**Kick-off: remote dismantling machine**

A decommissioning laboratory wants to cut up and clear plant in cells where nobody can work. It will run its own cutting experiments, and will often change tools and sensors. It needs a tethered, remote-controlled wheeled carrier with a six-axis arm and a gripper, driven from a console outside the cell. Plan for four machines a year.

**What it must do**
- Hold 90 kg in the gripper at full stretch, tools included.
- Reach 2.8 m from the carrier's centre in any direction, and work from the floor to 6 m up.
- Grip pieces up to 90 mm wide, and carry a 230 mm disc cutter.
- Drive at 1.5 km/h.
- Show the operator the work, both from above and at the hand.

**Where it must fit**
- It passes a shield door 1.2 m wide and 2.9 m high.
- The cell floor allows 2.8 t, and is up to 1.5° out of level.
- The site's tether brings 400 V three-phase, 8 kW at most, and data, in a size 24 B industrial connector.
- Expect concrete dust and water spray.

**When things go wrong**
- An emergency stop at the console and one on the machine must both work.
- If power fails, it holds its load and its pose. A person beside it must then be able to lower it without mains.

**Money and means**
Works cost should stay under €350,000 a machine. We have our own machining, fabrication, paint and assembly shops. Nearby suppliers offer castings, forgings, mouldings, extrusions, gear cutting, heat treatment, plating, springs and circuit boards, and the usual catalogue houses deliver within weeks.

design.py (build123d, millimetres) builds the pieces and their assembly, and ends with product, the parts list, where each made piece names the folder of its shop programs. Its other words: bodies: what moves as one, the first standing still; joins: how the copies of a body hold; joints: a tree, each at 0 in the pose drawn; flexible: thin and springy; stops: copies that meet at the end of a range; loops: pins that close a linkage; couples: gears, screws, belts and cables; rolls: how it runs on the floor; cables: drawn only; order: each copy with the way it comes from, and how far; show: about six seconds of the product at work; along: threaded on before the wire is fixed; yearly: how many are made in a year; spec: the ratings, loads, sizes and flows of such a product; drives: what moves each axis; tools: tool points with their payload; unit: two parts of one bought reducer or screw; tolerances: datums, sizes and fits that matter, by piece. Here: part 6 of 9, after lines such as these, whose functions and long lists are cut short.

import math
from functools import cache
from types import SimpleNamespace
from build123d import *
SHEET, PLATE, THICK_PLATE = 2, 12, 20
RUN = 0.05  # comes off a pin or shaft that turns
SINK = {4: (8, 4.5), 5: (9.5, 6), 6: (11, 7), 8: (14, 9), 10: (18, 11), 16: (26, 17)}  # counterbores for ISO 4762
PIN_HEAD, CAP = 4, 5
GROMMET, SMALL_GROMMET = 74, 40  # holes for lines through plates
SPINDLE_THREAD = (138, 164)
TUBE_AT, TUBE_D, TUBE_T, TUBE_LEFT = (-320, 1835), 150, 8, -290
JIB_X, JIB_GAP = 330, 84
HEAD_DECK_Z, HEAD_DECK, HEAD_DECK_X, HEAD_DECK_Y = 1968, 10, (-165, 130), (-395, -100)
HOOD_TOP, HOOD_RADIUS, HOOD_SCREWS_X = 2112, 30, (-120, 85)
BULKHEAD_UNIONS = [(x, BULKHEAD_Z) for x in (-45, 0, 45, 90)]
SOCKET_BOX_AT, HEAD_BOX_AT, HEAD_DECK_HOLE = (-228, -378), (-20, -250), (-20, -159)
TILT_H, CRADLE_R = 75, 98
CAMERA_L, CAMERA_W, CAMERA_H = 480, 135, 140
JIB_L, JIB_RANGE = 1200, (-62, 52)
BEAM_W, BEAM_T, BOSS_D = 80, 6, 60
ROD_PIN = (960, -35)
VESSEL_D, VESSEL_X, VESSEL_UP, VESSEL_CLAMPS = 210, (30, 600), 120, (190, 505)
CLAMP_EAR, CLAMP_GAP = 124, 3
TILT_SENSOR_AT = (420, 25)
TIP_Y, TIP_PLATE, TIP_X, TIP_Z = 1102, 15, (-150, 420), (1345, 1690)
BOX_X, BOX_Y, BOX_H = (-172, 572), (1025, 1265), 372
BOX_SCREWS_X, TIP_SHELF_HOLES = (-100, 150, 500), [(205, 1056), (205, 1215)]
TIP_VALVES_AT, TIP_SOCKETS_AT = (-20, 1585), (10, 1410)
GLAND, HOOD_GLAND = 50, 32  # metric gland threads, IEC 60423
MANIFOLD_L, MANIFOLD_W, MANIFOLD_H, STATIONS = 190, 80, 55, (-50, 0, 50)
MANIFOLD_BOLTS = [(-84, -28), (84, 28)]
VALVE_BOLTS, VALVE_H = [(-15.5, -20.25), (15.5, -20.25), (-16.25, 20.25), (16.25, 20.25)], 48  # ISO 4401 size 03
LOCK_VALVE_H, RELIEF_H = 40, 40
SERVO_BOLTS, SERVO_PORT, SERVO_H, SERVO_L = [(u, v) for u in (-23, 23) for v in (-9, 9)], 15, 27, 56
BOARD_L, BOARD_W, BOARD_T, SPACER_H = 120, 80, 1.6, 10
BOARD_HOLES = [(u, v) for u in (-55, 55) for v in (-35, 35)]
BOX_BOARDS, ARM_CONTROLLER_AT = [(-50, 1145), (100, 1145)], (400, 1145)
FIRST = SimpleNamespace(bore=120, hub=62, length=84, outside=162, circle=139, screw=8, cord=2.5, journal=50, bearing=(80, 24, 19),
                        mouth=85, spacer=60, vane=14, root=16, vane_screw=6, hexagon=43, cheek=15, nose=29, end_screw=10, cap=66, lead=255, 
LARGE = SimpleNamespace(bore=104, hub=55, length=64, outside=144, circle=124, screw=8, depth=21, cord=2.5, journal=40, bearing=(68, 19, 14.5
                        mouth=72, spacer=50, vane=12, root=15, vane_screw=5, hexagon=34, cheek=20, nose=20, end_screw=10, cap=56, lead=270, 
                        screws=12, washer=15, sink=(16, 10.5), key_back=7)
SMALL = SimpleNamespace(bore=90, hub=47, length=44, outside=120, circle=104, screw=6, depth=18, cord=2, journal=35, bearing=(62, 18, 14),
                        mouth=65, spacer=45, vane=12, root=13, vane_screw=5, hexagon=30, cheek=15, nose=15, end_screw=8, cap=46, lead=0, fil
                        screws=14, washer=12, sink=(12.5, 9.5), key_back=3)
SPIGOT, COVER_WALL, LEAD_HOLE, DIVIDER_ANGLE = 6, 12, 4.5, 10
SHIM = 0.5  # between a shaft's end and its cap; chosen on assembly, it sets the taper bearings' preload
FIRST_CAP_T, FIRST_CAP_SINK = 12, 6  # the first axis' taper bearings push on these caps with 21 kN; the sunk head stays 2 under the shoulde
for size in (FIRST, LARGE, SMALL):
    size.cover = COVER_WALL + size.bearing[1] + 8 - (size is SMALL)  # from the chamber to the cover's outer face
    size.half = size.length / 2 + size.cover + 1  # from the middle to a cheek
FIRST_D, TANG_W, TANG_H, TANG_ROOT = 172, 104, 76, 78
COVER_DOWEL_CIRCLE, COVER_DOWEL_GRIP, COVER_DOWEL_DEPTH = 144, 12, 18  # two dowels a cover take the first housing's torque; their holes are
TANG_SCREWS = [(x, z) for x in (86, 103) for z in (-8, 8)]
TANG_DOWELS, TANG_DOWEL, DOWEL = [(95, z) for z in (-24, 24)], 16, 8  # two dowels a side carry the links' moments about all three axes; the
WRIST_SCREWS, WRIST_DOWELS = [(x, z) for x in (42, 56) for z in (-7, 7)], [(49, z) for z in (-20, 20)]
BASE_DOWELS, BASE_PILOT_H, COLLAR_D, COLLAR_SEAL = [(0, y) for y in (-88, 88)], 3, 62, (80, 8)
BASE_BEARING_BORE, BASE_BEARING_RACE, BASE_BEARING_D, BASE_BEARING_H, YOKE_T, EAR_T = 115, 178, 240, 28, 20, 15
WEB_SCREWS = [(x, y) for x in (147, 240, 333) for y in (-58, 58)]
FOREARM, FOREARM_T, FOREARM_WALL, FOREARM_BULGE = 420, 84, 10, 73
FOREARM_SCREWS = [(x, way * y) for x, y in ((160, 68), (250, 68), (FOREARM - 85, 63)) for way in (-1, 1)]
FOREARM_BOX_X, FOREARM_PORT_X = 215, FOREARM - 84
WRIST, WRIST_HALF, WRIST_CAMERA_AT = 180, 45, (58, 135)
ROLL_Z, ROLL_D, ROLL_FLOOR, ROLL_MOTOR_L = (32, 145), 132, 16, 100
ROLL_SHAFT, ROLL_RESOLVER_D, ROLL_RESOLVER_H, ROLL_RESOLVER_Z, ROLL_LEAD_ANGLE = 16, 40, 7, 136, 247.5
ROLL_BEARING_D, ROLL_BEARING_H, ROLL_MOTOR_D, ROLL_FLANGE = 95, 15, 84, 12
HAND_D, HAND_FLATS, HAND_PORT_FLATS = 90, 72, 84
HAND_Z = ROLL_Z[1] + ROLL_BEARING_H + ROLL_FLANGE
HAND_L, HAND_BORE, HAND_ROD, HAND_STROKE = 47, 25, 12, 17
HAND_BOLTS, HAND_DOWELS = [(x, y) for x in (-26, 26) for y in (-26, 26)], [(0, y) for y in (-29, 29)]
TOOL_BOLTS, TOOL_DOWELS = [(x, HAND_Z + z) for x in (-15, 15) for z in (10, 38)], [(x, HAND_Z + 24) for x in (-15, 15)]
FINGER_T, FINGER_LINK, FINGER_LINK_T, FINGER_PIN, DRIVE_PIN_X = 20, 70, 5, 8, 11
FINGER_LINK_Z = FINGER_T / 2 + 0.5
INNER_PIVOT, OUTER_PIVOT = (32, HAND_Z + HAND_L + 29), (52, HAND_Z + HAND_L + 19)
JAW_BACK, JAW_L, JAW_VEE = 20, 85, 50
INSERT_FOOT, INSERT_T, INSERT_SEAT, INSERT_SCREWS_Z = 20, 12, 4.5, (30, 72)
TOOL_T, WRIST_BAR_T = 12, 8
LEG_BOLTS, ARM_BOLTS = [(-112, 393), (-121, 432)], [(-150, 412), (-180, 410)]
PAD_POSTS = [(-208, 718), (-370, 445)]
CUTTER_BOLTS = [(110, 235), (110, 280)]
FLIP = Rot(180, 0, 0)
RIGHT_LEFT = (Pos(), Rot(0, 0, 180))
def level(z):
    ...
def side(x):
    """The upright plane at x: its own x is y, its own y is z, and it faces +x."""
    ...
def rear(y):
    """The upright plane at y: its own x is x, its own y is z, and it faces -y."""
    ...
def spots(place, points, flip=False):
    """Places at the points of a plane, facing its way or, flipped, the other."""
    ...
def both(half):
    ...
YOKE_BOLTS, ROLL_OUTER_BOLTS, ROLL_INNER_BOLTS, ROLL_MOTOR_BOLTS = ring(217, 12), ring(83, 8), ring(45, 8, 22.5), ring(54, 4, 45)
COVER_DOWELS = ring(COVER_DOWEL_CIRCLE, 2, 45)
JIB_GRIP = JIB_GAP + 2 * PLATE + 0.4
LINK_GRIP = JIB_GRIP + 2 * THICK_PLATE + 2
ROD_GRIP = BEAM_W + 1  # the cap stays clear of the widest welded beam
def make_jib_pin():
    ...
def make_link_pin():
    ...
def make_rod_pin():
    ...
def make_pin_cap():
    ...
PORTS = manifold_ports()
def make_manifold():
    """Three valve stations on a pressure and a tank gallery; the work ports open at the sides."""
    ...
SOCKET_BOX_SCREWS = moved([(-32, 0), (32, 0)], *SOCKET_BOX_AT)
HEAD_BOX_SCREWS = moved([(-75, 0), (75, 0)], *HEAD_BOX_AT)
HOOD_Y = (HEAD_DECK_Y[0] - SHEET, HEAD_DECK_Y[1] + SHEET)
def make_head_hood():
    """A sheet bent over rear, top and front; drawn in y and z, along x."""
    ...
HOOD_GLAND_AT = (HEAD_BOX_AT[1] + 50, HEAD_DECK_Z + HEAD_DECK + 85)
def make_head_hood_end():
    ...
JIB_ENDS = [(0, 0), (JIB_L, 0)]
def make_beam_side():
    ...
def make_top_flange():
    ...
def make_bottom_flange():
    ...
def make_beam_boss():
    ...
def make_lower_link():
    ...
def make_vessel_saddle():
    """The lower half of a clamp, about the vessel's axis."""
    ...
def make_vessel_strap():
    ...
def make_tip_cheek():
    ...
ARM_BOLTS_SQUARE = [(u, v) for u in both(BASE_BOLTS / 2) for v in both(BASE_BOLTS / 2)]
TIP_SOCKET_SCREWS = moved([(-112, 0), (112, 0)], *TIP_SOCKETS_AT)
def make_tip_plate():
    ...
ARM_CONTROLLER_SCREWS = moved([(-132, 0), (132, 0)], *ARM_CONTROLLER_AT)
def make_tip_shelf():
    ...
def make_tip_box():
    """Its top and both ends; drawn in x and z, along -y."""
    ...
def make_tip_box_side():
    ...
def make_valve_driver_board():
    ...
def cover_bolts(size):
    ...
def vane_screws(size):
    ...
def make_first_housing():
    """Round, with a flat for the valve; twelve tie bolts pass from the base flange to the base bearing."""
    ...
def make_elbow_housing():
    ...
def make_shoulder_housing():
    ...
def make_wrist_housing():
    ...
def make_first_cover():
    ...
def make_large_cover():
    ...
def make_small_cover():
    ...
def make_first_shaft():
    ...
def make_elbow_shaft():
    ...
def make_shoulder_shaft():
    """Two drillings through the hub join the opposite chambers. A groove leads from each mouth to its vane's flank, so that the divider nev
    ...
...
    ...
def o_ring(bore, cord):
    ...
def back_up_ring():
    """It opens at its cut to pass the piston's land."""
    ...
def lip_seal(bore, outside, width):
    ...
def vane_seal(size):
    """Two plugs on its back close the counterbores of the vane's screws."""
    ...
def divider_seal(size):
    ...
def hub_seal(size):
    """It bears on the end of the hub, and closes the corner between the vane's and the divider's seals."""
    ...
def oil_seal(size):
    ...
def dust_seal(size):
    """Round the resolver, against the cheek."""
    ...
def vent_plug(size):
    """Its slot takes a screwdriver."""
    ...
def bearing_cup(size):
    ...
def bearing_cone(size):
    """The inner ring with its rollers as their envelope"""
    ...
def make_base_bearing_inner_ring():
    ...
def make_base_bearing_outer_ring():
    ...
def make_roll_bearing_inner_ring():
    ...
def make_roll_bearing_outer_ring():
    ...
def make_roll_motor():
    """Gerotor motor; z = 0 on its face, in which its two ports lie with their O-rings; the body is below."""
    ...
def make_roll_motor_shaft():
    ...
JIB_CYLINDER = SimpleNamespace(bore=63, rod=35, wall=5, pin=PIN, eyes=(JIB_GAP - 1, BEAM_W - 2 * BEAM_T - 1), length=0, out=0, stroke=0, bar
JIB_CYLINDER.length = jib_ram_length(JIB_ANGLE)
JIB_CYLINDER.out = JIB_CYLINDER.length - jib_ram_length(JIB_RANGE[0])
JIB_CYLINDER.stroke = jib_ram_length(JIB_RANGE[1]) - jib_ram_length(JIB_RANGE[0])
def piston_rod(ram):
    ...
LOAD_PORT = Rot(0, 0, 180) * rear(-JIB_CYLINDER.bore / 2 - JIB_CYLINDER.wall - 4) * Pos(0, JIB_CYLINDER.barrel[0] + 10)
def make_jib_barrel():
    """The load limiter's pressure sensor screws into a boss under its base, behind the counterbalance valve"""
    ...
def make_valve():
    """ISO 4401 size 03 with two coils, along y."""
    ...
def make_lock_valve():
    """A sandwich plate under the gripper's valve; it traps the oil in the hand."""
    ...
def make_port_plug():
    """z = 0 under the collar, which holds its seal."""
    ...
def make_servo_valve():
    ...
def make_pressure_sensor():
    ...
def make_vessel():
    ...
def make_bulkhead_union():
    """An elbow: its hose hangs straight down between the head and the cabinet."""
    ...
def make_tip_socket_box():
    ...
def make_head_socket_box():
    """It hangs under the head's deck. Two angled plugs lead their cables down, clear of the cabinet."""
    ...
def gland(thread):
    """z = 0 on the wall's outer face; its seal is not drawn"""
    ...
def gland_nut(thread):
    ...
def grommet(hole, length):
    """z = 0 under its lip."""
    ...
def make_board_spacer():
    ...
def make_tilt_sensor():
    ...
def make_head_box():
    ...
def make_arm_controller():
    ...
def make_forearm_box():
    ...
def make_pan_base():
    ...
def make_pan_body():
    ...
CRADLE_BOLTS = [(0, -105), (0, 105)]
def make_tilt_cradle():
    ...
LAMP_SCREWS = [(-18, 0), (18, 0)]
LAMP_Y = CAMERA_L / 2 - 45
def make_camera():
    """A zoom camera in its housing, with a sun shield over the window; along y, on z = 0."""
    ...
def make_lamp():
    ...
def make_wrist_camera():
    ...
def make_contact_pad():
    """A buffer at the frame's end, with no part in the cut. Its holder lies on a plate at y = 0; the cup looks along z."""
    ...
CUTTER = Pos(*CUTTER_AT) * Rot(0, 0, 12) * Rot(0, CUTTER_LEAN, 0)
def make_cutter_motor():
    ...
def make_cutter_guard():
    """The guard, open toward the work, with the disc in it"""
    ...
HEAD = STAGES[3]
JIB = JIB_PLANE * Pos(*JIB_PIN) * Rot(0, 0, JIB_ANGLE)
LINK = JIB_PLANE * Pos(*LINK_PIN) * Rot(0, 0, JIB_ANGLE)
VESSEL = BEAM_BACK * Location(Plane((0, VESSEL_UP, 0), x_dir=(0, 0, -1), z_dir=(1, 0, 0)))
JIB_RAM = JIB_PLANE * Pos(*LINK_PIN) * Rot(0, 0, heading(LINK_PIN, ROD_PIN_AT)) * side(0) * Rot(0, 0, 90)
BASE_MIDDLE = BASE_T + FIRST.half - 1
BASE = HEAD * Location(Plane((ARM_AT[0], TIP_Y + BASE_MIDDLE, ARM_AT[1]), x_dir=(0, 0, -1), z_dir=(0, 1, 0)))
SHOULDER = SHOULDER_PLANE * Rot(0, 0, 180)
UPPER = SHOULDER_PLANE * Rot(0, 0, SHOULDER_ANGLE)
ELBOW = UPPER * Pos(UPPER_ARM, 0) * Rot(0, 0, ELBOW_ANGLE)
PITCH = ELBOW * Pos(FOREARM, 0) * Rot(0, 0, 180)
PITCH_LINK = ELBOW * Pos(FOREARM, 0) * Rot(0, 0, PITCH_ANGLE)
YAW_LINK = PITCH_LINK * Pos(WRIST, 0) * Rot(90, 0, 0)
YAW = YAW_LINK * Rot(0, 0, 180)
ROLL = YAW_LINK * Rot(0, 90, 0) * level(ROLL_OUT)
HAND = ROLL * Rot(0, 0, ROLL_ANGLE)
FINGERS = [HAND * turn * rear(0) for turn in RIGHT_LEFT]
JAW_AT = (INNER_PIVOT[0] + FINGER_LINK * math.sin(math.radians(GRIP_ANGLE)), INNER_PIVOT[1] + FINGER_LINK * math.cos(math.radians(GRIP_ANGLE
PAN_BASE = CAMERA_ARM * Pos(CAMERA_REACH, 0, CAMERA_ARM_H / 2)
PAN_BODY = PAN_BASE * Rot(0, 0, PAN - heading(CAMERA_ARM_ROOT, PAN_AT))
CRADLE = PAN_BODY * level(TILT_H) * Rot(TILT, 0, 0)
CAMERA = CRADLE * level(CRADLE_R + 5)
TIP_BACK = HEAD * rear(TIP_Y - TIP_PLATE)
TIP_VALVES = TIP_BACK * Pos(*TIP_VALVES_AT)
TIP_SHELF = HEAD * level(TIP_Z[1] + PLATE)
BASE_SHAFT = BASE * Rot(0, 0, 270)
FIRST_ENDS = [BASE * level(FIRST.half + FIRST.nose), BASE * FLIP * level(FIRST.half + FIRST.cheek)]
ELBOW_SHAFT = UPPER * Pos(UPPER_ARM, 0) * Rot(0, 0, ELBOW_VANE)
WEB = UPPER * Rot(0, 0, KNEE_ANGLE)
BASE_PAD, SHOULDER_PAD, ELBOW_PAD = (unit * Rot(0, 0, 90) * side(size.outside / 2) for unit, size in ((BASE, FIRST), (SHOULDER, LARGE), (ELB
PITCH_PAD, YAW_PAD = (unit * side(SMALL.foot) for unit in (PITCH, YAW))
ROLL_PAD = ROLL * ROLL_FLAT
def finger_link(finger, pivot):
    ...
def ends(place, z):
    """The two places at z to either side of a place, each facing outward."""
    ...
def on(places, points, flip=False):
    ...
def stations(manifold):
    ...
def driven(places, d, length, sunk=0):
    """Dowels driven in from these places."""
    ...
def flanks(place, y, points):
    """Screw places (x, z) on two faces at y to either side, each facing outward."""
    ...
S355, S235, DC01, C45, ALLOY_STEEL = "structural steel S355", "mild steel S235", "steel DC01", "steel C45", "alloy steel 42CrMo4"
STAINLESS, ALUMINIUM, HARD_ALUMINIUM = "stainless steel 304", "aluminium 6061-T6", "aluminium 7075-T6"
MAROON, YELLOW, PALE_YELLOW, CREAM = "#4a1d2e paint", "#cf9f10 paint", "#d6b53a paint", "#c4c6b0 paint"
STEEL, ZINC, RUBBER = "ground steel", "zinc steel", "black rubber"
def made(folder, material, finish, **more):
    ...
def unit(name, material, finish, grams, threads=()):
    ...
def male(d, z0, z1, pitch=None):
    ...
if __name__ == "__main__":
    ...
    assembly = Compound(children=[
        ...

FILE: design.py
        # head fittings and camera
        *[at * make_bulkhead_union() for at in spots(HEAD * rear(TUBE_AT[0] - TUBE_D / 2 - 8), BULKHEAD_UNIONS)],  # Bulkhead union
        *[at * gland_nut(16) for at in spots(HEAD * rear(TUBE_AT[0] - TUBE_D / 2), BULKHEAD_UNIONS, flip=True)],  # Bulkhead nut
        HEAD * Pos(*HEAD_DECK_HOLE, HEAD_DECK_Z + HEAD_DECK) * grommet(GROMMET, THICK_PLATE),  # Large grommet-5
        HEAD * Pos(*SOCKET_BOX_AT, HEAD_DECK_Z - 54) * make_head_socket_box(),  # Head socket box-1
        *[at * screw(5, 20) for at in spots(HEAD * level(HEAD_DECK_Z + HEAD_DECK), SOCKET_BOX_SCREWS)],  # Screw M5x20
        HEAD * Pos(*HEAD_BOX_AT, HEAD_DECK_Z + HEAD_DECK) * make_head_box(),  # Head box-1
        *[at * screw(5, 12) for at in spots(HEAD * level(HEAD_DECK_Z + HEAD_DECK + 3), HEAD_BOX_SCREWS)],  # Screw M5x12
        HEAD * side(HEAD_DECK_X[0]) * make_head_hood(),  # Head hood-1
        HEAD * side(HEAD_DECK_X[0]) * make_head_hood_end(),  # Head hood end-1
        HEAD * side(HEAD_DECK_X[1] - SHEET) * make_head_hood_end(),  # Head hood end-2
        *[at * gland(HOOD_GLAND) for at in spots(HEAD * side(HEAD_DECK_X[0]), [HOOD_GLAND_AT], flip=True) + spots(HEAD * side(HEAD_DECK_X[1]), [HOOD_GLAND_AT])],  # Small gland
        *[at * gland_nut(HOOD_GLAND) for at in spots(HEAD * side(HEAD_DECK_X[0] + SHEET), [HOOD_GLAND_AT]) + spots(HEAD * side(HEAD_DECK_X[1] - SHEET), [HOOD_GLAND_AT], flip=True)],  # Small gland nut
        *[at * screw(5, 12) for at in flanks(HEAD * Pos(0, sum(HOOD_Y) / 2), (HOOD_Y[1] - HOOD_Y[0]) / 2, [(x, HEAD_DECK_Z + HEAD_DECK / 2) for x in HOOD_SCREWS_X])],  # Screw M5x12
        PAN_BASE * make_pan_base(),  # Pan base-1
        PAN_BODY * make_pan_body(),  # Pan body-1
        CRADLE * make_tilt_cradle(),  # Tilt cradle-1
        CAMERA * make_camera(),  # Camera-1
        *[at * screw(6, 16) for at in spots(CRADLE * level(CRADLE_R), CRADLE_BOLTS, flip=True)],  # Screw M6x16
        CAMERA * Pos(0, LAMP_Y, CAMERA_H) * make_lamp(),  # Lamp-1
        *[at * screw(5, 12) for at in spots(CAMERA * Pos(0, LAMP_Y, CAMERA_H + 4), LAMP_SCREWS)],  # Screw M5x12
        PAN_BASE * level(-4) * FLIP * lock_nut(12),  # Lock nut M12-9

        # jib
        JIB * level(-BEAM_W / 2) * make_beam_side(),  # Beam side-1
        JIB * level(BEAM_T - BEAM_W / 2) * make_top_flange(),  # Top flange-1
        JIB * level(BEAM_T - BEAM_W / 2) * make_bottom_flange(),  # Bottom flange-1
        JIB * level(BEAM_W / 2 - BEAM_T) * make_beam_side(),  # Beam side-2
        *[at * make_beam_boss() for at in spots(JIB * level((1 - JIB_GAP) / 2), JIB_ENDS)],  # Beam boss
        *[at * make_vessel_saddle() for at in [VESSEL * level(z) for z in VESSEL_CLAMPS]],  # Vessel saddle
        *[at * sleeve(30, 34, 30) for at in [bush for pin in spots(JIB, JIB_ENDS) for bush in ends(pin, (JIB_GAP - 1) / 2 - 30)]],  # Bush
        JIB * Pos(*TILT_SENSOR_AT, -BEAM_W / 2) * FLIP * make_tilt_sensor(),  # Tilt sensor-1
        *[at * screw(5, 8) for at in spots(JIB * Pos(*TILT_SENSOR_AT, -BEAM_W / 2 - 3), [(-22, 0), (22, 0)], flip=True)],  # Screw M5x8
        JIB * FLIP * level(-JIB_GAP / 2 - PLATE) * make_jib_pin(),  # Jib pin-1
        JIB * FLIP * level(-JIB_GAP / 2 - PLATE) * level(JIB_GRIP) * make_pin_cap(),  # Pin cap-3
        JIB * FLIP * level(-JIB_GAP / 2 - PLATE) * level(JIB_GRIP + CAP) * screw(8, 20),  # Screw M8x20-8
        JIB_RAM * make_jib_barrel(),  # Jib barrel-1
        JIB_RAM * LOAD_PORT * make_pressure_sensor(),  # Load sensor-1
        JIB_RAM * piston_rod(JIB_CYLINDER),  # Jib rod-1
        JIB * Pos(*ROD_PIN) * FLIP * level(-BEAM_W / 2) * make_rod_pin(),  # Rod pin-1
        JIB * Pos(*ROD_PIN) * FLIP * level(-BEAM_W / 2) * level(ROD_GRIP) * make_pin_cap(),  # Pin cap-4
        JIB * Pos(*ROD_PIN) * FLIP * level(-BEAM_W / 2) * level(ROD_GRIP + CAP) * screw(8, 20),  # Screw M8x20-9
        HEAD * rear(TIP_Y) * make_tip_plate(),  # Tip plate-1
        *[at * make_tip_cheek() for at in [HEAD * side(x) for x in (JIB_X + JIB_GAP / 2, JIB_X - JIB_GAP / 2 - PLATE)]],  # Tip cheek
        HEAD * level(TIP_Z[1]) * make_tip_shelf(),  # Tip shelf-1
        TIP_VALVES * make_manifold(),  # Manifold-4
        *[at * make_port_plug() for at in [TIP_VALVES * PORTS[name] for name in ("T3", "A2", "B2")]],  # Port plug
        *[at * screw(8, 55) for at in spots(TIP_VALVES * level(MANIFOLD_H - SINK[8][1]), MANIFOLD_BOLTS)],  # Screw M8x55
        stations(TIP_VALVES)[0] * make_lock_valve(),  # Lock valve-1
        *[at * make_valve() for at in [stations(TIP_VALVES * level(LOCK_VALVE_H))[0], *stations(TIP_VALVES)[1:]]],  # Valve
        *[at * screw(5, 90) for at in spots(stations(TIP_VALVES * level(LOCK_VALVE_H + VALVE_H - SINK[5][1]))[0], VALVE_BOLTS)],  # Screw M5x90
        *[at * screw(5, 50) for at in on(stations(TIP_VALVES * level(VALVE_H - SINK[5][1]))[1:], VALVE_BOLTS)],  # Screw M5x50
        TIP_BACK * Pos(*TIP_SOCKETS_AT) * make_tip_socket_box(),  # Tip socket box-1
        *[at * screw(5, 12) for at in spots(TIP_BACK * level(3), TIP_SOCKET_SCREWS)],  # Screw M5x12
        JIB * Pos(JIB_L, 0) * FLIP * level(-JIB_GAP / 2 - PLATE) * make_jib_pin(),  # Jib pin-2
        JIB * Pos(JIB_L, 0) * FLIP * level(-JIB_GAP / 2 - PLATE) * level(JIB_GRIP) * make_pin_cap(),  # Pin cap-5
        JIB * Pos(JIB_L, 0) * FLIP * level(-JIB_GAP / 2 - PLATE) * level(JIB_GRIP + CAP) * screw(8, 20),  # Screw M8x20-10
        LINK * level(LINK_GRIP / 2 - 0.2 - THICK_PLATE) * make_lower_link(),  # Lower link-1
        *[at * sleeve(30, 34, 20) for at in spots(LINK * level(LINK_GRIP / 2 - 0.2 - THICK_PLATE), JIB_ENDS)],  # Link bush
        LINK * level(0.2 - LINK_GRIP / 2) * make_lower_link(),  # Lower link-2
        *[at * sleeve(30, 34, 20) for at in spots(LINK * level(0.2 - LINK_GRIP / 2), JIB_ENDS)],  # Link bush
        LINK * FLIP * level(-LINK_GRIP / 2) * make_link_pin(),  # Link pin-1
        LINK * FLIP * level(-LINK_GRIP / 2) * level(LINK_GRIP) * make_pin_cap(),  # Pin cap-6
        LINK * FLIP * level(-LINK_GRIP / 2) * level(LINK_GRIP + CAP) * screw(8, 20),  # Screw M8x20-11
        LINK * Pos(JIB_L, 0) * FLIP * level(-LINK_GRIP / 2) * make_link_pin(),  # Link pin-2
        LINK * Pos(JIB_L, 0) * FLIP * level(-LINK_GRIP / 2) * level(LINK_GRIP) * make_pin_cap(),  # Pin cap-7
        LINK * Pos(JIB_L, 0) * FLIP * level(-LINK_GRIP / 2) * level(LINK_GRIP + CAP) * screw(8, 20),  # Screw M8x20-12
        VESSEL * make_vessel(),  # Vessel-1
        *[at * make_vessel_strap() for at in [VESSEL * level(z) for z in VESSEL_CLAMPS]],  # Vessel strap
        *[at * screw(8, 30) for at in spots(VESSEL * rear(CLAMP_GAP / 2 + 14), [(x, z + THICK_PLATE / 2) for x in both(CLAMP_EAR) for z in VESSEL_CLAMPS], flip=True)],  # Screw M8x30
        # tip frame
        *[at * grommet(SMALL_GROMMET, PLATE) for at in spots(TIP_SHELF, TIP_SHELF_HOLES)],  # Small grommet
        TIP_SHELF * Pos(*ARM_CONTROLLER_AT) * make_arm_controller(),  # Arm controller-1
        *[at * screw(5, 12) for at in spots(TIP_SHELF * level(3), ARM_CONTROLLER_SCREWS)],  # Screw M5x12
        *[at * make_board_spacer() for at in on(spots(TIP_SHELF, BOX_BOARDS), BOARD_HOLES)],  # Board spacer
        *[at * make_valve_driver_board() for at in spots(TIP_SHELF * level(SPACER_H), BOX_BOARDS)],  # Valve driver board
        *[at * screw(3, 6) for at in on(spots(TIP_SHELF * level(SPACER_H + BOARD_T), BOX_BOARDS), BOARD_HOLES)],  # Screw M3x6
        HEAD * rear(BOX_Y[1] - SHEET) * make_tip_box(),  # Tip box-1
        HEAD * rear(BOX_Y[1]) * make_tip_box_side(),  # Tip box side-1
        HEAD * rear(BOX_Y[0] + SHEET) * make_tip_box_side(),  # Tip box side-2
        *[at * screw(5, 12) for at in flanks(HEAD * Pos(0, sum(BOX_Y) / 2), (BOX_Y[1] - BOX_Y[0]) / 2, [(x, TIP_Z[1] + PLATE / 2) for x in BOX_SCREWS_X])],  # Screw M5x12
        # first actuator
        BASE * make_first_housing(),  # First housing-1
        BASE_SHAFT * make_first_shaft(),  # First shaft-1
        BASE_SHAFT * make_first_vane(),  # First vane-1
        *[at * screw(6, 40) for at in spots(BASE_SHAFT * side(vane_seat(FIRST)), vane_screws(FIRST))],  # Screw M6x40
        BASE_SHAFT * vane_seal(FIRST),  # First vane seal-1
        BASE * Rot(0, 0, 90) * divider_seal(FIRST),  # First divider seal-1
        *[at * o_ring(120, 2.5) for at in ends(BASE, FIRST.length / 2 + SPIGOT - 0.4 * FIRST.cord)],  # First O-ring
        BASE * level(FIRST.length / 2) * make_first_cover(),  # First cover-1
        BASE * level(FIRST.length / 2) * hub_seal(FIRST),  # First hub seal-1
        BASE * level(FIRST.length / 2) * vent_plug(FIRST),  # Vent plug-1
        BASE * level(FIRST.length / 2) * oil_seal(FIRST),  # First oil seal-1
        BASE * level(FIRST.length / 2 + COVER_WALL) * bearing_cup("33010"),  # First bearing cup-1
        BASE * level(FIRST.length / 2 + COVER_WALL) * bearing_cone("33010"),  # First bearing cone-1
        BASE * FLIP * level(FIRST.length / 2) * make_first_cover(),  # First cover-2
        BASE * FLIP * level(FIRST.length / 2) * hub_seal(FIRST),  # First hub seal-2
        BASE * FLIP * level(FIRST.length / 2) * vent_plug(FIRST),  # Vent plug-2
        BASE * FLIP * level(FIRST.length / 2) * oil_seal(FIRST),  # First oil seal-2
        BASE * FLIP * level(FIRST.length / 2 + COVER_WALL) * bearing_cup("33010"),  # First bearing cup-2
        BASE * FLIP * level(FIRST.length / 2 + COVER_WALL) * bearing_cone("33010"),  # First bearing cone-2
        BASE * level(FIRST.half - spacer_height(FIRST)) * make_first_spacer(),  # First spacer-1
        BASE * level(FIRST.half - 1) * FLIP * lip_seal(60, 85, 8),  # First grease seal-1
        BASE * FLIP * level(FIRST.half - spacer_height(FIRST)) * sleeve(FIRST.journal, FIRST.mouth - 16, spacer_height(FIRST)),  # First resolver rotor-1
        BASE * FLIP * level(FIRST.half - 8) * sleeve(FIRST.mouth - 15, FIRST.mouth - RUN, 7),  # First resolver stator-1
        BASE_PAD * make_servo_valve(),  # Servo valve-1
        *[at * screw(5, 35) for at in spots(BASE_PAD * level(SERVO_H), SERVO_BOLTS)],  # Screw M5x35
        *[at * make_pressure_sensor() for at in [BASE_PAD * turn * side(SERVO_L / 2) * Pos(0, 14) for turn in RIGHT_LEFT]],  # Pressure sensor
        BASE * level(FIRST.half) * make_shoulder_yoke(),  # Shoulder yoke-1
        BASE * level(FIRST.half - 1 + BASE_BEARING_H) * make_bearing_shim(),  # Bearing shim-1
        BASE * level(FIRST.half - 1) * make_base_bearing_inner_ring(),  # Base bearing inner ring-1
        BASE * level(FIRST.half - 1) * make_base_bearing_outer_ring(),  # Base bearing outer ring-1
        *[at * screw(8, 35) for at in spots(BASE * level(FIRST.half - 1 + SINK[8][1]), YOKE_BOLTS, flip=True)],  # Screw M8x35
        BASE * FLIP * level(FIRST.half - 1) * make_base_flange(),  # Base flange-1
        *[at * screw(8, 200) for at in spots(BASE * FLIP * level(BASE_MIDDLE - SINK[8][1]), cover_bolts(FIRST))],  # Screw M8x200
        BASE * FLIP * level(FIRST.half) * make_shaft_collar(),  # Shaft collar-1
        BASE * FLIP * level(FIRST.half - 0.5 + BASE_PILOT_H) * lip_seal(COLLAR_D, *COLLAR_SEAL),  # Collar seal-1
        *driven(spots(BASE * level(12 - BASE_MIDDLE), BASE_DOWELS), DOWEL, 24),  # Dowel 8x24
        *[at * sleeve(10.1, 16, SHIM) for at in [end * level(-SHIM) for end in FIRST_ENDS]],  # Shim ring M10
        *[at * make_first_shaft_cap() for at in FIRST_ENDS],  # First shaft cap
        *[at * screw(10, 25) for at in [end * level(FIRST_CAP_T - FIRST_CAP_SINK) for end in FIRST_ENDS]],  # Screw M10x25
        *[at * sleeve(13, 24, 2.5) for at in spots(BASE * level(1 - FIRST.half), ARM_BOLTS_SQUARE[::2])],  # Washer M12
        *[at * bolt(12, 35) for at in spots(BASE * level(3.5 - FIRST.half), ARM_BOLTS_SQUARE[::2])],  # Bolt M12x35
        *[at * sleeve(13, 24, 2.5) for at in spots(BASE * level(1 - FIRST.half), ARM_BOLTS_SQUARE[1::2])],  # Washer M12
        *[at * bolt(12, 35) for at in spots(BASE * level(3.5 - FIRST.half), ARM_BOLTS_SQUARE[1::2])],  # Bolt M12x35
        # shoulder actuator
        SHOULDER * make_shoulder_housing(),  # Shoulder housing-1
        UPPER * make_shoulder_shaft(),  # Shoulder shaft-1
        UPPER * make_large_vane(),  # Large vane-1
        *[at * screw(5, 35) for at in spots(UPPER * side(vane_seat(LARGE)), vane_screws(LARGE))],  # Screw M5x35
        UPPER * Rot(0, 0, 180) * make_large_vane(),  # Large vane-2
        *[at * screw(5, 35) for at in spots(UPPER * Rot(0, 0, 180) * side(vane_seat(LARGE)), vane_screws(LARGE))],  # Screw M5x35
        UPPER * vane_seal(LARGE),  # Large vane seal-1
        UPPER * Rot(0, 0, 180) * vane_seal(LARGE),  # Large vane seal-2
        SHOULDER * Rot(0, 0, 90) * divider_seal(LARGE),  # Large divider seal-1
        SHOULDER * Rot(0, 0, 270) * divider_seal(LARGE),  # Large divider seal-2
        *[at * o_ring(104, 2.5) for at in ends(SHOULDER, LARGE.length / 2 + SPIGOT - 0.4 * LARGE.cord)],  # Large O-ring
        SHOULDER * level(LARGE.length / 2) * make_large_cover(),  # Large cover-1
        SHOULDER * level(LARGE.length / 2) * hub_seal(LARGE),  # Large hub seal-1
        SHOULDER * level(LARGE.length / 2) * vent_plug(LARGE),  # Vent plug-3
        SHOULDER * level(LARGE.length / 2) * oil_seal(LARGE),  # Large oil seal-1
        SHOULDER * level(LARGE.length / 2 + COVER_WALL) * bearing_cup("32008"),  # Large bearing cup-3
        SHOULDER * level(LARGE.length / 2 + COVER_WALL) * bearing_cone("32008"),  # Large bearing cone-3
        SHOULDER * FLIP * level(LARGE.length / 2) * make_large_cover(),  # Large cover-2
        SHOULDER * FLIP * level(LARGE.length / 2) * hub_seal(LARGE),  # Large hub seal-2
        SHOULDER * FLIP * level(LARGE.length / 2) * vent_plug(LARGE),  # Vent plug-4
        SHOULDER * FLIP * level(LARGE.length / 2) * oil_seal(LARGE),  # Large oil seal-2
        SHOULDER * FLIP * level(LARGE.length / 2 + COVER_WALL) * bearing_cup("32008"),  # Large bearing cup-4
        SHOULDER * FLIP * level(LARGE.length / 2 + COVER_WALL) * bearing_cone("32008"),  # Large bearing cone-4
        *[at * washer_screw(8, 40, LARGE.washer) for at in on(ends(SHOULDER, LARGE.half - 1 - LARGE.sink[1]), cover_bolts(LARGE))],  # Washer screw M8x40
        SHOULDER * level(LARGE.half - spacer_height(LARGE)) * make_large_spacer(),  # Large spacer-1
        SHOULDER * level(LARGE.half - 1) * FLIP * lip_seal(50, 72, 8),  # Large grease seal-3
        SHOULDER * FLIP * level(LARGE.half - spacer_height(LARGE)) * sleeve(LARGE.journal, LARGE.mouth - 16, spacer_height(LARGE)),  # Large resolver rotor-1
        SHOULDER * FLIP * level(LARGE.half - 8) * sleeve(LARGE.mouth - 15, LARGE.mouth - RUN, 7),  # Large resolver stator-1
        SHOULDER * FLIP * level(LARGE.length / 2) * dust_seal(LARGE),  # Large dust seal-1
        SHOULDER_PAD * make_servo_valve(),  # Servo valve-2
        *[at * screw(5, 35) for at in spots(SHOULDER_PAD * level(SERVO_H), SERVO_BOLTS)],  # Screw M5x35
        *[at * make_pressure_sensor() for at in [SHOULDER_PAD * turn * side(SERVO_L / 2) * Pos(0, 14) for turn in RIGHT_LEFT]],  # Pressure sensor
        *[at * screw(8, 30) for at in flanks(SHOULDER, TANG_W / 2 + EAR_T, TANG_SCREWS)],  # Screw M8x30
        *driven(flanks(SHOULDER, TANG_W / 2 + EAR_T, TANG_DOWELS), TANG_DOWEL, 30),  # Dowel 16x30
        UPPER * level(-LARGE.half - LARGE.cheek) * make_upper_arm_cheek(),  # Upper arm cheek-1
        WEB * make_upper_arm_web(),  # Upper arm web-1
        # elbow actuator
        ELBOW * make_elbow_housing(),  # Elbow housing-1
        ELBOW_SHAFT * make_elbow_shaft(),  # Elbow shaft-1
        ELBOW_SHAFT * make_large_vane(),  # Large vane-3
        *[at * screw(5, 35) for at in spots(ELBOW_SHAFT * side(vane_seat(LARGE)), vane_screws(LARGE))],  # Screw M5x35
        ELBOW_SHAFT * vane_seal(LARGE),  # Large vane seal-3
        ELBOW * Rot(0, 0, 90) * divider_seal(LARGE),  # Large divider seal-3
        *[at * o_ring(104, 2.5) for at in ends(ELBOW, LARGE.length / 2 + SPIGOT - 0.4 * LARGE.cord)],  # Large O-ring
        ELBOW * level(LARGE.length / 2) * make_large_cover(),  # Large cover-3
        ELBOW * level(LARGE.length / 2) * hub_seal(LARGE),  # Large hub seal-3
        ELBOW * level(LARGE.length / 2) * vent_plug(LARGE),  # Vent plug-5
        ELBOW * level(LARGE.length / 2) * oil_seal(LARGE),  # Large oil seal-3
        ELBOW * level(LARGE.length / 2 + COVER_WALL) * bearing_cup("32008"),  # Large bearing cup-5
        ELBOW * level(LARGE.length / 2 + COVER_WALL) * bearing_cone("32008"),  # Large bearing cone-5
        ELBOW * FLIP * level(LARGE.length / 2) * make_large_cover(),  # Large cover-4
        ELBOW * FLIP * level(LARGE.length / 2) * hub_seal(LARGE),  # Large hub seal-4
        ELBOW * FLIP * level(LARGE.length / 2) * vent_plug(LARGE),  # Vent plug-6
        ELBOW * FLIP * level(LARGE.length / 2) * oil_seal(LARGE),  # Large oil seal-4
        ELBOW * FLIP * level(LARGE.length / 2 + COVER_WALL) * bearing_cup("32008"),  # Large bearing cup-6
        ELBOW * FLIP * level(LARGE.length / 2 + COVER_WALL) * bearing_cone("32008"),  # Large bearing cone-6
        *[at * washer_screw(8, 40, LARGE.washer) for at in on(ends(ELBOW, LARGE.half - 1 - LARGE.sink[1]), cover_bolts(LARGE))],  # Washer screw M8x40
        ELBOW * level(LARGE.half - spacer_height(LARGE)) * make_large_spacer(),  # Large spacer-2
        ELBOW * level(LARGE.half - 1) * FLIP * lip_seal(50, 72, 8),  # Large grease seal-4
        ELBOW * FLIP * level(LARGE.half - spacer_height(LARGE)) * sleeve(LARGE.journal, LARGE.mouth - 16, spacer_height(LARGE)),  # Large resolver rotor-2
        ELBOW * FLIP * level(LARGE.half - 8) * sleeve(LARGE.mouth - 15, LARGE.mouth - RUN, 7),  # Large resolver stator-2
        ELBOW * FLIP * level(LARGE.length / 2) * dust_seal(LARGE),  # Large dust seal-2
        ELBOW_PAD * make_servo_valve(),  # Servo valve-3
        *[at * screw(5, 35) for at in spots(ELBOW_PAD * level(SERVO_H), SERVO_BOLTS)],  # Screw M5x35
        *[at * make_pressure_sensor() for at in [ELBOW_PAD * turn * side(SERVO_L / 2) * Pos(0, 14) for turn in RIGHT_LEFT]],  # Pressure sensor
        UPPER * level(LARGE.half) * make_upper_arm_cheek(),  # Upper arm cheek-2
        *[at * screw(8, 35) for at in on(ends(WEB, LARGE.half + LARGE.cheek), WEB_SCREWS)],  # Screw M8x35
        *[at * sleeve(10.1, 16, SHIM) for at in ends(UPPER, LARGE.half + LARGE.cheek - SHIM)],  # Shim ring M10
        *[at * make_large_shaft_cap() for at in ends(UPPER, LARGE.half + LARGE.cheek)],  # Large shaft cap
        *[at * screw(10, 25) for at in ends(UPPER, LARGE.half + LARGE.cheek + CAP)],  # Screw M10x25
        *[at * sleeve(10.1, 16, SHIM) for at in ends(ELBOW, LARGE.half + LARGE.cheek - SHIM)],  # Shim ring M10
        *[at * make_large_shaft_cap() for at in ends(ELBOW, LARGE.half + LARGE.cheek)],  # Large shaft cap
        *[at * screw(10, 25) for at in ends(ELBOW, LARGE.half + LARGE.cheek + CAP)],  # Screw M10x25
        ELBOW * make_forearm(),  # Forearm-1
        *[at * screw(8, 25) for at in flanks(ELBOW, ELBOW_EAR, TANG_SCREWS)],  # Screw M8x25
        *driven(flanks(ELBOW, ELBOW_EAR, TANG_DOWELS), TANG_DOWEL, 30),  # Dowel 16x30
        # pitch actuator
        PITCH * make_wrist_housing(),  # Wrist housing-1
        PITCH_LINK * make_wrist_shaft(),  # Wrist shaft-1
        PITCH_LINK * make_small_vane(),  # Small vane-1
        *[at * screw(5, 30) for at in spots(PITCH_LINK * side(vane_seat(SMALL)), vane_screws(SMALL))],  # Screw M5x30
        PITCH_LINK * vane_seal(SMALL),  # Small vane seal-1
        PITCH * divider_seal(SMALL),  # Small divider seal-1
        *[at * o_ring(SMALL.bore, SMALL.cord) for at in ends(PITCH, SMALL.length / 2 + SPIGOT - 0.4 * SMALL.cord)],  # Small O-ring
        PITCH * level(SMALL.length / 2) * make_small_cover(),  # Small cover-1
        PITCH * level(SMALL.length / 2) * hub_seal(SMALL),  # Small hub seal-1
        PITCH * level(SMALL.length / 2) * vent_plug(SMALL),  # Vent plug-7
        PITCH * level(SMALL.length / 2) * oil_seal(SMALL),  # Small oil seal-1
        PITCH * level(SMALL.length / 2 + COVER_WALL) * bearing_cup("32007"),  # Wrist bearing cup-1
        PITCH * level(SMALL.length / 2 + COVER_WALL) * bearing_cone("32007"),  # Wrist bearing cone-1
        PITCH * FLIP * level(SMALL.length / 2) * make_small_cover(),  # Small cover-2
        PITCH * FLIP * level(SMALL.length / 2) * hub_seal(SMALL),  # Small hub seal-2
        PITCH * FLIP * level(SMALL.length / 2) * vent_plug(SMALL),  # Vent plug-8
        PITCH * FLIP * level(SMALL.length / 2) * oil_seal(SMALL),  # Small oil seal-2
        PITCH * FLIP * level(SMALL.length / 2 + COVER_WALL) * bearing_cup("32007"),  # Wrist bearing cup-2
        PITCH * FLIP * level(SMALL.length / 2 + COVER_WALL) * bearing_cone("32007"),  # Wrist bearing cone-2
        *[at * washer_screw(6, 35, SMALL.washer) for at in on(ends(PITCH, SMALL.half - 1 - SMALL.sink[1]), cover_bolts(SMALL))],  # Washer screw M6x35
        PITCH * level(SMALL.half - spacer_height(SMALL)) * make_small_spacer(),  # Small spacer-1
        PITCH * level(SMALL.half - 1) * FLIP * lip_seal(SMALL.spacer, SMALL.mouth, 7),  # Small grease seal-1
        PITCH * FLIP * level(SMALL.half - spacer_height(SMALL)) * sleeve(SMALL.journal, SMALL.mouth - 16, spacer_height(SMALL)),  # Small resolver rotor-1
        PITCH * FLIP * level(SMALL.half - 8) * sleeve(SMALL.mouth - 15, SMALL.mouth - RUN, 7),  # Small resolver stator-1
        PITCH * FLIP * level(SMALL.length / 2) * dust_seal(SMALL),  # Small dust seal-1
        PITCH_PAD * make_servo_valve(),  # Servo valve-4
        *[at * screw(5, 35) for at in spots(PITCH_PAD * level(SERVO_H), SERVO_BOLTS)],  # Screw M5x35
        *[at * make_pressure_sensor() for at in [PITCH_PAD * turn * side(SERVO_L / 2) * Pos(0, 14) for turn in RIGHT_LEFT]],  # Pressure sensor
        *[at * screw(6, 20) for at in flanks(PITCH, WRIST_EAR, WRIST_SCREWS)],  # Screw M6x20
        *driven(flanks(PITCH, WRIST_EAR, WRIST_DOWELS), DOWEL, 24),  # Dowel 8x24
        *[at * make_forearm_cover() for at in ends(ELBOW, FOREARM_T / 2)],  # Forearm cover
        *[at * screw(4, 10) for at in on(ends(ELBOW, FOREARM_T / 2 + 3), FOREARM_SCREWS)],  # Screw M4x10
        ELBOW * rear(FOREARM_BULGE) * Pos(FOREARM_BOX_X, 0) * FLIP * make_forearm_box(),  # Forearm box-1
        *[at * screw(5, 12) for at in spots(ELBOW * rear(FOREARM_BULGE + 3), FOREARM_BOX_SCREWS, flip=True)],  # Screw M5x12
        *[at * make_wrist_cheek() for at in ends(PITCH_LINK, SMALL.half)],  # Wrist cheek
        *[at * sleeve(8.1, 14, SHIM) for at in ends(PITCH_LINK, SMALL.half + SMALL.cheek - SHIM)],  # Shim ring M8
        *[at * make_small_shaft_cap() for at in ends(PITCH_LINK, SMALL.half + SMALL.cheek)],  # Small shaft cap
        *[at * screw(8, 20) for at in ends(PITCH_LINK, SMALL.half + SMALL.cheek + CAP)],  # Screw M8x20
        # yaw actuator
        YAW * make_wrist_housing(),  # Wrist housing-2
        YAW_LINK * make_wrist_shaft(),  # Wrist shaft-2
        YAW_LINK * make_small_vane(),  # Small vane-2
        *[at * screw(5, 30) for at in spots(YAW_LINK * side(vane_seat(SMALL)), vane_screws(SMALL))],  # Screw M5x30
        YAW_LINK * vane_seal(SMALL),  # Small vane seal-2
        YAW * divider_seal(SMALL),  # Small divider seal-2
        *[at * o_ring(SMALL.bore, SMALL.cord) for at in ends(YAW, SMALL.length / 2 + SPIGOT - 0.4 * SMALL.cord)],  # Small O-ring
        YAW * level(SMALL.length / 2) * make_small_cover(),  # Small cover-3
        YAW * level(SMALL.length / 2) * hub_seal(SMALL),  # Small hub seal-3
        YAW * level(SMALL.length / 2) * vent_plug(SMALL),  # Vent plug-9
        YAW * level(SMALL.length / 2) * oil_seal(SMALL),  # Small oil seal-3
        YAW * level(SMALL.length / 2 + COVER_WALL) * bearing_cup("32007"),  # Wrist bearing cup-3
        YAW * level(SMALL.length / 2 + COVER_WALL) * bearing_cone("32007"),  # Wrist bearing cone-3
        YAW * FLIP * level(SMALL.length / 2) * make_small_cover(),  # Small cover-4
        YAW * FLIP * level(SMALL.length / 2) * hub_seal(SMALL),  # Small hub seal-4
        YAW * FLIP * level(SMALL.length / 2) * vent_plug(SMALL),  # Vent plug-10
        YAW * FLIP * level(SMALL.length / 2) * oil_seal(SMALL),  # Small oil seal-4
        YAW * FLIP * level(SMALL.length / 2 + COVER_WALL) * bearing_cup("32007"),  # Wrist bearing cup-4
        YAW * FLIP * level(SMALL.length / 2 + COVER_WALL) * bearing_cone("32007"),  # Wrist bearing cone-4
        *[at * washer_screw(6, 35, SMALL.washer) for at in on(ends(YAW, SMALL.half - 1 - SMALL.sink[1]), cover_bolts(SMALL))],  # Washer screw M6x35
        YAW * level(SMALL.half - spacer_height(SMALL)) * make_small_spacer(),  # Small spacer-2
        YAW * level(SMALL.half - 1) * FLIP * lip_seal(SMALL.spacer, SMALL.mouth, 7),  # Small grease seal-2
        YAW * FLIP * level(SMALL.half - spacer_height(SMALL)) * sleeve(SMALL.journal, SMALL.mouth - 16, spacer_height(SMALL)),  # Small resolver rotor-2
        YAW * FLIP * level(SMALL.half - 8) * sleeve(SMALL.mouth - 15, SMALL.mouth - RUN, 7),  # Small resolver stator-2
        YAW * FLIP * level(SMALL.length / 2) * dust_seal(SMALL),  # Small dust seal-2
        YAW_PAD * make_servo_valve(),  # Servo valve-5
        *[at * screw(5, 35) for at in spots(YAW_PAD * level(SERVO_H), SERVO_BOLTS)],  # Screw M5x35
        *[at * make_pressure_sensor() for at in [YAW_PAD * turn * side(SERVO_L / 2) * Pos(0, 14) for turn in RIGHT_LEFT]],  # Pressure sensor
        *[at * screw(6, 25) for at in on(ends(PITCH_LINK, SMALL.half + SMALL.cheek), CHEEK_SCREWS)],  # Screw M6x25
        *driven(on(ends(PITCH_LINK, SMALL.half + SMALL.cheek), CHEEK_DOWELS), DOWEL, 24, 1),  # Dowel 8x24
        PITCH_LINK * level(-WRIST_BAR_Z) * make_wrist_bar(),  # Wrist bar-1
        PITCH_LINK * Pos(*WRIST_CAMERA_AT, -WRIST_BAR_Z) * FLIP * make_wrist_camera(),  # Wrist camera-1
        *[at * screw(5, 16) for at in spots(PITCH_LINK * level(WRIST_BAR_T - WRIST_BAR_Z), WRIST_CAMERA_SCREWS)],  # Screw M5x16
        *[at * screw(5, 20) for at in spots(PITCH_LINK * level(-WRIST_BAR_Z), WRIST_BAR_SCREWS, flip=True)],  # Screw M5x20
        # roll
        *[at * make_wrist_cheek() for at in ends(YAW_LINK, SMALL.half)],  # Wrist cheek
        *[at * sleeve(8.1, 14, SHIM) for at in ends(YAW_LINK, SMALL.half + SMALL.cheek - SHIM)],  # Shim ring M8
        *[at * make_small_shaft_cap() for at in ends(YAW_LINK, SMALL.half + SMALL.cheek)],  # Small shaft cap
        *[at * screw(8, 20) for at in ends(YAW_LINK, SMALL.half + SMALL.cheek + CAP)],  # Screw M8x20
        ROLL * make_roll_housing(),  # Roll housing-1
        ROLL * level(ROLL_Z[1] - ROLL_FLOOR) * make_roll_motor(),  # Roll motor-1
        HAND * level(ROLL_Z[1] - ROLL_FLOOR) * make_roll_motor_shaft(),  # Roll motor shaft-1
        *[at * screw(5, 20) for at in spots(ROLL * level(ROLL_Z[1] - SINK[5][1]), ROLL_MOTOR_BOLTS)],  # Screw M5x20
        HAND * level(ROLL_RESOLVER_Z + 0.3) * sleeve(ROLL_SHAFT + RUN, 27, ROLL_RESOLVER_H),  # Roll resolver rotor-1
        ROLL * level(ROLL_RESOLVER_Z) * sleeve(28, ROLL_RESOLVER_D - RUN, ROLL_RESOLVER_H),  # Roll resolver stator-1
        ROLL_PAD * make_servo_valve(),  # Servo valve-6
        *[at * screw(5, 35) for at in spots(ROLL_PAD * level(SERVO_H), SERVO_BOLTS)],  # Screw M5x35
        *[at * make_pressure_sensor() for at in [ROLL_PAD * turn * side(SERVO_L / 2) * Pos(0, 14) for turn in RIGHT_LEFT]],  # Pressure sensor
        ROLL * level(ROLL_Z[1]) * make_roll_bearing_outer_ring(),  # Roll bearing outer ring-1
        HAND * level(ROLL_Z[1]) * make_roll_bearing_inner_ring(),  # Roll bearing inner ring-1
        *[at * screw(4, 16) for at in spots(ROLL * level(ROLL_Z[1] + ROLL_BEARING_H - SINK[4][1]), ROLL_OUTER_BOLTS)],  # Screw M4x16
        HAND * make_roll_flange(),  # Roll flange-1
        *driven(spots(HAND * level(HAND_Z + 8), HAND_DOWELS), 6, 16),  # Dowel 6x16
        *[at * screw(4, 16) for at in spots(HAND * level(HAND_Z - SINK[4][1]), ROLL_INNER_BOLTS)],  # Screw M4x16
        *[at * screw(6, 25) for at in on(ends(YAW_LINK, SMALL.half + SMALL.cheek), CHEEK_SCREWS)],  # Screw M6x25
        *driven(on(ends(YAW_LINK, SMALL.half + SMALL.cheek), CHEEK_DOWELS), DOWEL, 24, 1),  # Dowel 8x24
        # hand
        HAND * make_hand_cylinder(),  # Hand cylinder-1

        *[at * make_hand_nose() for at in [finger * level(-FINGER_T / 2) for finger in FINGERS]],  # Hand nose
        *driven(flanks(HAND, HAND_FLATS / 2 + TOOL_T - 1, TOOL_DOWELS), DOWEL, 24),  # Dowel 8x24
        HAND * level(HAND_BORE_END) * lip_seal(11, 20, 5),  # Hand rod seal-1
        HAND * make_hand_piston(),  # Hand piston-1
        HAND * level(PISTON_Z + PISTON_T / 2) * o_ring(PISTON_GROOVE_D, 2),  # Piston O-ring-1
        *[at * back_up_ring() for at in ends(HAND * level(PISTON_Z + PISTON_T / 2), PISTON_GROOVE_W / 2 - BACK_UP_T)],  # Back-up ring
        HAND * level(HAND_Z + 0.8) * o_ring(26, 2),  # Hand O-ring-1
        FINGERS[0] * level(-FINGER_T / 2) * make_drive_plate(),  # Drive plate-1
        *[at * dowel(6, 32) for at in spots(FINGERS[0] * level(-16), [(x, INNER_PIVOT[1]) for x in both(DRIVE_PIN_X)])],  # Drive pin
        HAND * level(DRIVE_PLATE_Z[1]) * screw(6, 30),  # Screw M6x30-1
        *[at * screw(6, 55) for at in spots(HAND * level(HAND_Z + HAND_L), HAND_BOLTS)],  # Screw M6x55
        finger_link(0, INNER_PIVOT) * level(-FINGER_LINK_Z - FINGER_LINK_T) * make_inner_finger_link(),  # Inner finger link-1
        *[at * dowel(8, 32) for at in spots(finger_link(0, INNER_PIVOT) * level(-16), [(0, 0), (0, FINGER_LINK)])],  # Finger pin
        finger_link(0, OUTER_PIVOT) * level(-FINGER_LINK_Z - FINGER_LINK_T) * make_outer_finger_link(),  # Outer finger link-1
        *[at * dowel(8, 32) for at in spots(finger_link(0, OUTER_PIVOT) * level(-16), [(0, 0), (0, FINGER_LINK)])],  # Finger pin
        FINGERS[0] * Pos(*JAW_AT, -FINGER_T / 2) * make_jaw(),  # Jaw-1
        FINGERS[0] * Pos(*JAW_AT) * make_jaw_insert(),  # Jaw insert-1
        *[at * screw(4, 12) for at in spots(FINGERS[0] * Pos(*JAW_AT) * side(INSERT_T - JAW_BACK - INSERT_SEAT), [(y, 0) for y in INSERT_SCREWS_Z], flip=True)],  # Screw M4x12
        finger_link(0, INNER_PIVOT) * level(FINGER_LINK_Z) * make_inner_finger_link(),  # Inner finger link-2
        finger_link(0, OUTER_PIVOT) * level(FINGER_LINK_Z) * make_outer_finger_link(),  # Outer finger link-2
        finger_link(1, INNER_PIVOT) * level(-FINGER_LINK_Z - FINGER_LINK_T) * make_inner_finger_link(),  # Inner finger link-3
        *[at * dowel(8, 32) for at in spots(finger_link(1, INNER_PIVOT) * level(-16), [(0, 0), (0, FINGER_LINK)])],  # Finger pin
        finger_link(1, OUTER_PIVOT) * level(-FINGER_LINK_Z - FINGER_LINK_T) * make_outer_finger_link(),  # Outer finger link-3
        *[at * dowel(8, 32) for at in spots(finger_link(1, OUTER_PIVOT) * level(-16), [(0, 0), (0, FINGER_LINK)])],  # Finger pin
        FINGERS[1] * Pos(*JAW_AT, -FINGER_T / 2) * make_jaw(),  # Jaw-2
        FINGERS[1] * Pos(*JAW_AT) * make_jaw_insert(),  # Jaw insert-2
        *[at * screw(4, 12) for at in spots(FINGERS[1] * Pos(*JAW_AT) * side(INSERT_T - JAW_BACK - INSERT_SEAT), [(y, 0) for y in INSERT_SCREWS_Z], flip=True)],  # Screw M4x12
        finger_link(1, INNER_PIVOT) * level(FINGER_LINK_Z) * make_inner_finger_link(),  # Inner finger link-4
        finger_link(1, OUTER_PIVOT) * level(FINGER_LINK_Z) * make_outer_finger_link(),  # Outer finger link-4
        # tool
        HAND * rear(HAND_FLATS / 2 + TOOL_T) * make_tool_frame(),  # Tool frame-1
        HAND * rear(HAND_FLATS / 2) * make_tool_leg(),  # Tool leg-1
        HAND * rear(HAND_FLATS / 2) * make_tool_arm(),  # Tool arm-1
        *[at * screw(8, 25) for at in spots(HAND * rear(HAND_FLATS / 2 + TOOL_T), LEG_BOLTS + ARM_BOLTS, flip=True)],  # Screw M8x25
        *[at * make_contact_pad() for at in [HAND * Pos(x, HAND_FLATS / 2 - PLATE, z) for x, z in PAD_POSTS]],  # Contact pad
        *[at * screw(8, 30) for at in spots(HAND * rear(HAND_FLATS / 2), PAD_POSTS, flip=True)],  # Screw M8x30
        *[at * screw(8, 25) for at in spots(HAND * rear(HAND_FLATS / 2 + TOOL_T), TOOL_BOLTS, flip=True)],  # Screw M8x25
        HAND * make_cutter_motor(),  # Cutter motor-1
        HAND * CUTTER * make_cutter_guard(),  # Cutter guard-1
        HAND * rear(-HAND_FLATS / 2) * make_cutter_plate(),  # Cutter plate-1
        *[at * screw(6, 25) for at in spots(HAND * rear(-HAND_FLATS / 2), CUTTER_BOLTS, flip=True)],  # Screw M6x25
        *[at * screw(8, 25) for at in spots(HAND * rear(-HAND_FLATS / 2 - TOOL_T), TOOL_BOLTS)],  # Screw M8x25
        # between the first housing and its covers
        *driven(on(ends(BASE, FIRST.length / 2 + SPIGOT + COVER_DOWEL_GRIP), COVER_DOWELS), DOWEL, 2 * COVER_DOWEL_GRIP),  # Dowel 8x24
    ])

product = {
    "name": "Tethered mast carrier with hydraulic manipulator",
    "yearly": 4,
    "pieces": {  # screws are of grade 12.9 and go in with thread locker
        "Floor plate": made("floor_plate", S355, MAROON),
        "Side rail": made("side_rail", S355, MAROON),
        "Lashing lug": made("lashing_lug", S355, MAROON),
        "Front wall": made("front_wall", S355, MAROON),
        "Lower axle plate": made("lower_axle_plate", S355, MAROON),
        "Upper axle plate": made("upper_axle_plate", S355, MAROON),
        "Axle web": made("axle_web", S355, MAROON),
        "Steering arm": made("steering_arm", S355, MAROON),
        "Motor plate": made("motor_plate", S355, MAROON),
        "Motor roof": made("motor_roof", S355, MAROON),
        "Knuckle": made("knuckle", S355, MAROON),
        "Spindle": made("spindle", S355, STEEL, threads=[male(20, SPINDLE_THREAD[0], SPINDLE_THREAD[1])]),
        "Track rod": made("track_rod", S355, MAROON),
        "Steering lug": made("steering_lug", S355, MAROON),
        "Slew stop": made("slew_stop", S355, MAROON),
        "Slew dog": made("slew_dog", S355, YELLOW),
        "Shim ring M10": unit("shim ring DIN 988 10 x 16 x 0.5", "spring steel", STEEL, 0.5),
        "Shim ring M8": unit("shim ring DIN 988 8 x 14 x 0.5", "spring steel", STEEL, 0.4),
        "Thrust washer": unit("bronze thrust washer 30 x 60 x 2", "phosphor bronze", "bronze", 37),
        "Kingpin": made("kingpin", ALLOY_STEEL, ZINC),
        "Jib pin": made("jib_pin", ALLOY_STEEL, ZINC),
        "Link pin": made("link_pin", ALLOY_STEEL, ZINC),
        "Rod pin": made("rod_pin", ALLOY_STEEL, ZINC),
        "Ram pin": made("ram_pin", ALLOY_STEEL, ZINC),
        "Long axle": made("long_axle", ALLOY_STEEL, ZINC),
        "Short axle": made("short_axle", ALLOY_STEEL, ZINC),
        "Track pin": made("track_pin", ALLOY_STEEL, ZINC),
        "Steering pin": made("steering_pin", ALLOY_STEEL, ZINC),
        "Steering base pin": made("steering_base_pin", ALLOY_STEEL, ZINC),
        "Pin cap": made("pin_cap", C45, ZINC),
        "Small pin cap": made("small_pin_cap", C45, ZINC),
        "Idle hub": made("idle_hub", C45, YELLOW),
        "Grease cap": made("grease_cap", C45, MAROON),
        "Drive hub": made("drive_hub", C45, YELLOW),
        "Wheel rim": made("wheel_rim", S355, YELLOW),
        "Wheel disc": made("wheel_disc", S355, YELLOW),
        "Turret plate": made("turret_plate", S355, YELLOW),
        "Tow arm": made("tow_arm", S355, YELLOW),
        "Anchor lug": made("anchor_lug", S355, YELLOW),
        "Ram lug": made("ram_lug", S355, YELLOW),
        "Wire lug": made("wire_lug", S355, YELLOW),
        "Sheave lug": made("sheave_lug", S355, YELLOW),
        "Stage cap": made("stage_cap", S355, YELLOW),
        "Head saddle": made("head_saddle", S355, YELLOW),
        "Inner head plate": made("inner_head_plate", S355, YELLOW),
        "Outer head plate": made("outer_head_plate", S355, YELLOW),
        "Tube end plate": made("tube_end_plate", S355, YELLOW),
        "Chain bracket": made("chain_bracket", S355, YELLOW),
        "Deck post": made("deck_post", S355, YELLOW),
        "Bulkhead plate": made("bulkhead_plate", S355, YELLOW),
        "Top flange": made("top_flange", S355, YELLOW),
        "Bottom flange": made("bottom_flange", S355, YELLOW),
        "Left cheek": made("left_cheek", S355, YELLOW),
        "Right cheek": made("right_cheek", S355, YELLOW),
        "Motor shelf": made("motor_shelf", S355, YELLOW),
        "Fixed mast": made("fixed_mast", S355, YELLOW),
        "Guide bar": made("guide_bar", S355, YELLOW),
        "Guide arm": made("guide_arm", S355, YELLOW),
        "Tow bar": made("tow_bar", S355, YELLOW),
        "Ram plate": made("ram_plate", S355, YELLOW),
        "Roller plate": made("roller_plate", S355, YELLOW),
        "Long tie": made("long_tie", S355, YELLOW),
        "Middle tie": made("middle_tie", S355, YELLOW),
        "Short tie": made("short_tie", S355, YELLOW),
        "Pad shim": made("pad_shim", STAINLESS, "stainless steel"),
        "Beam side": made("beam_side", S355, YELLOW),
        "Vessel saddle": made("vessel_saddle", S355, YELLOW),
        "Second stage": made("second_stage", S355, YELLOW),
        "Third stage right": made("third_stage_right", S355, YELLOW),
        "Third stage left": made("third_stage_left", S355, YELLOW),
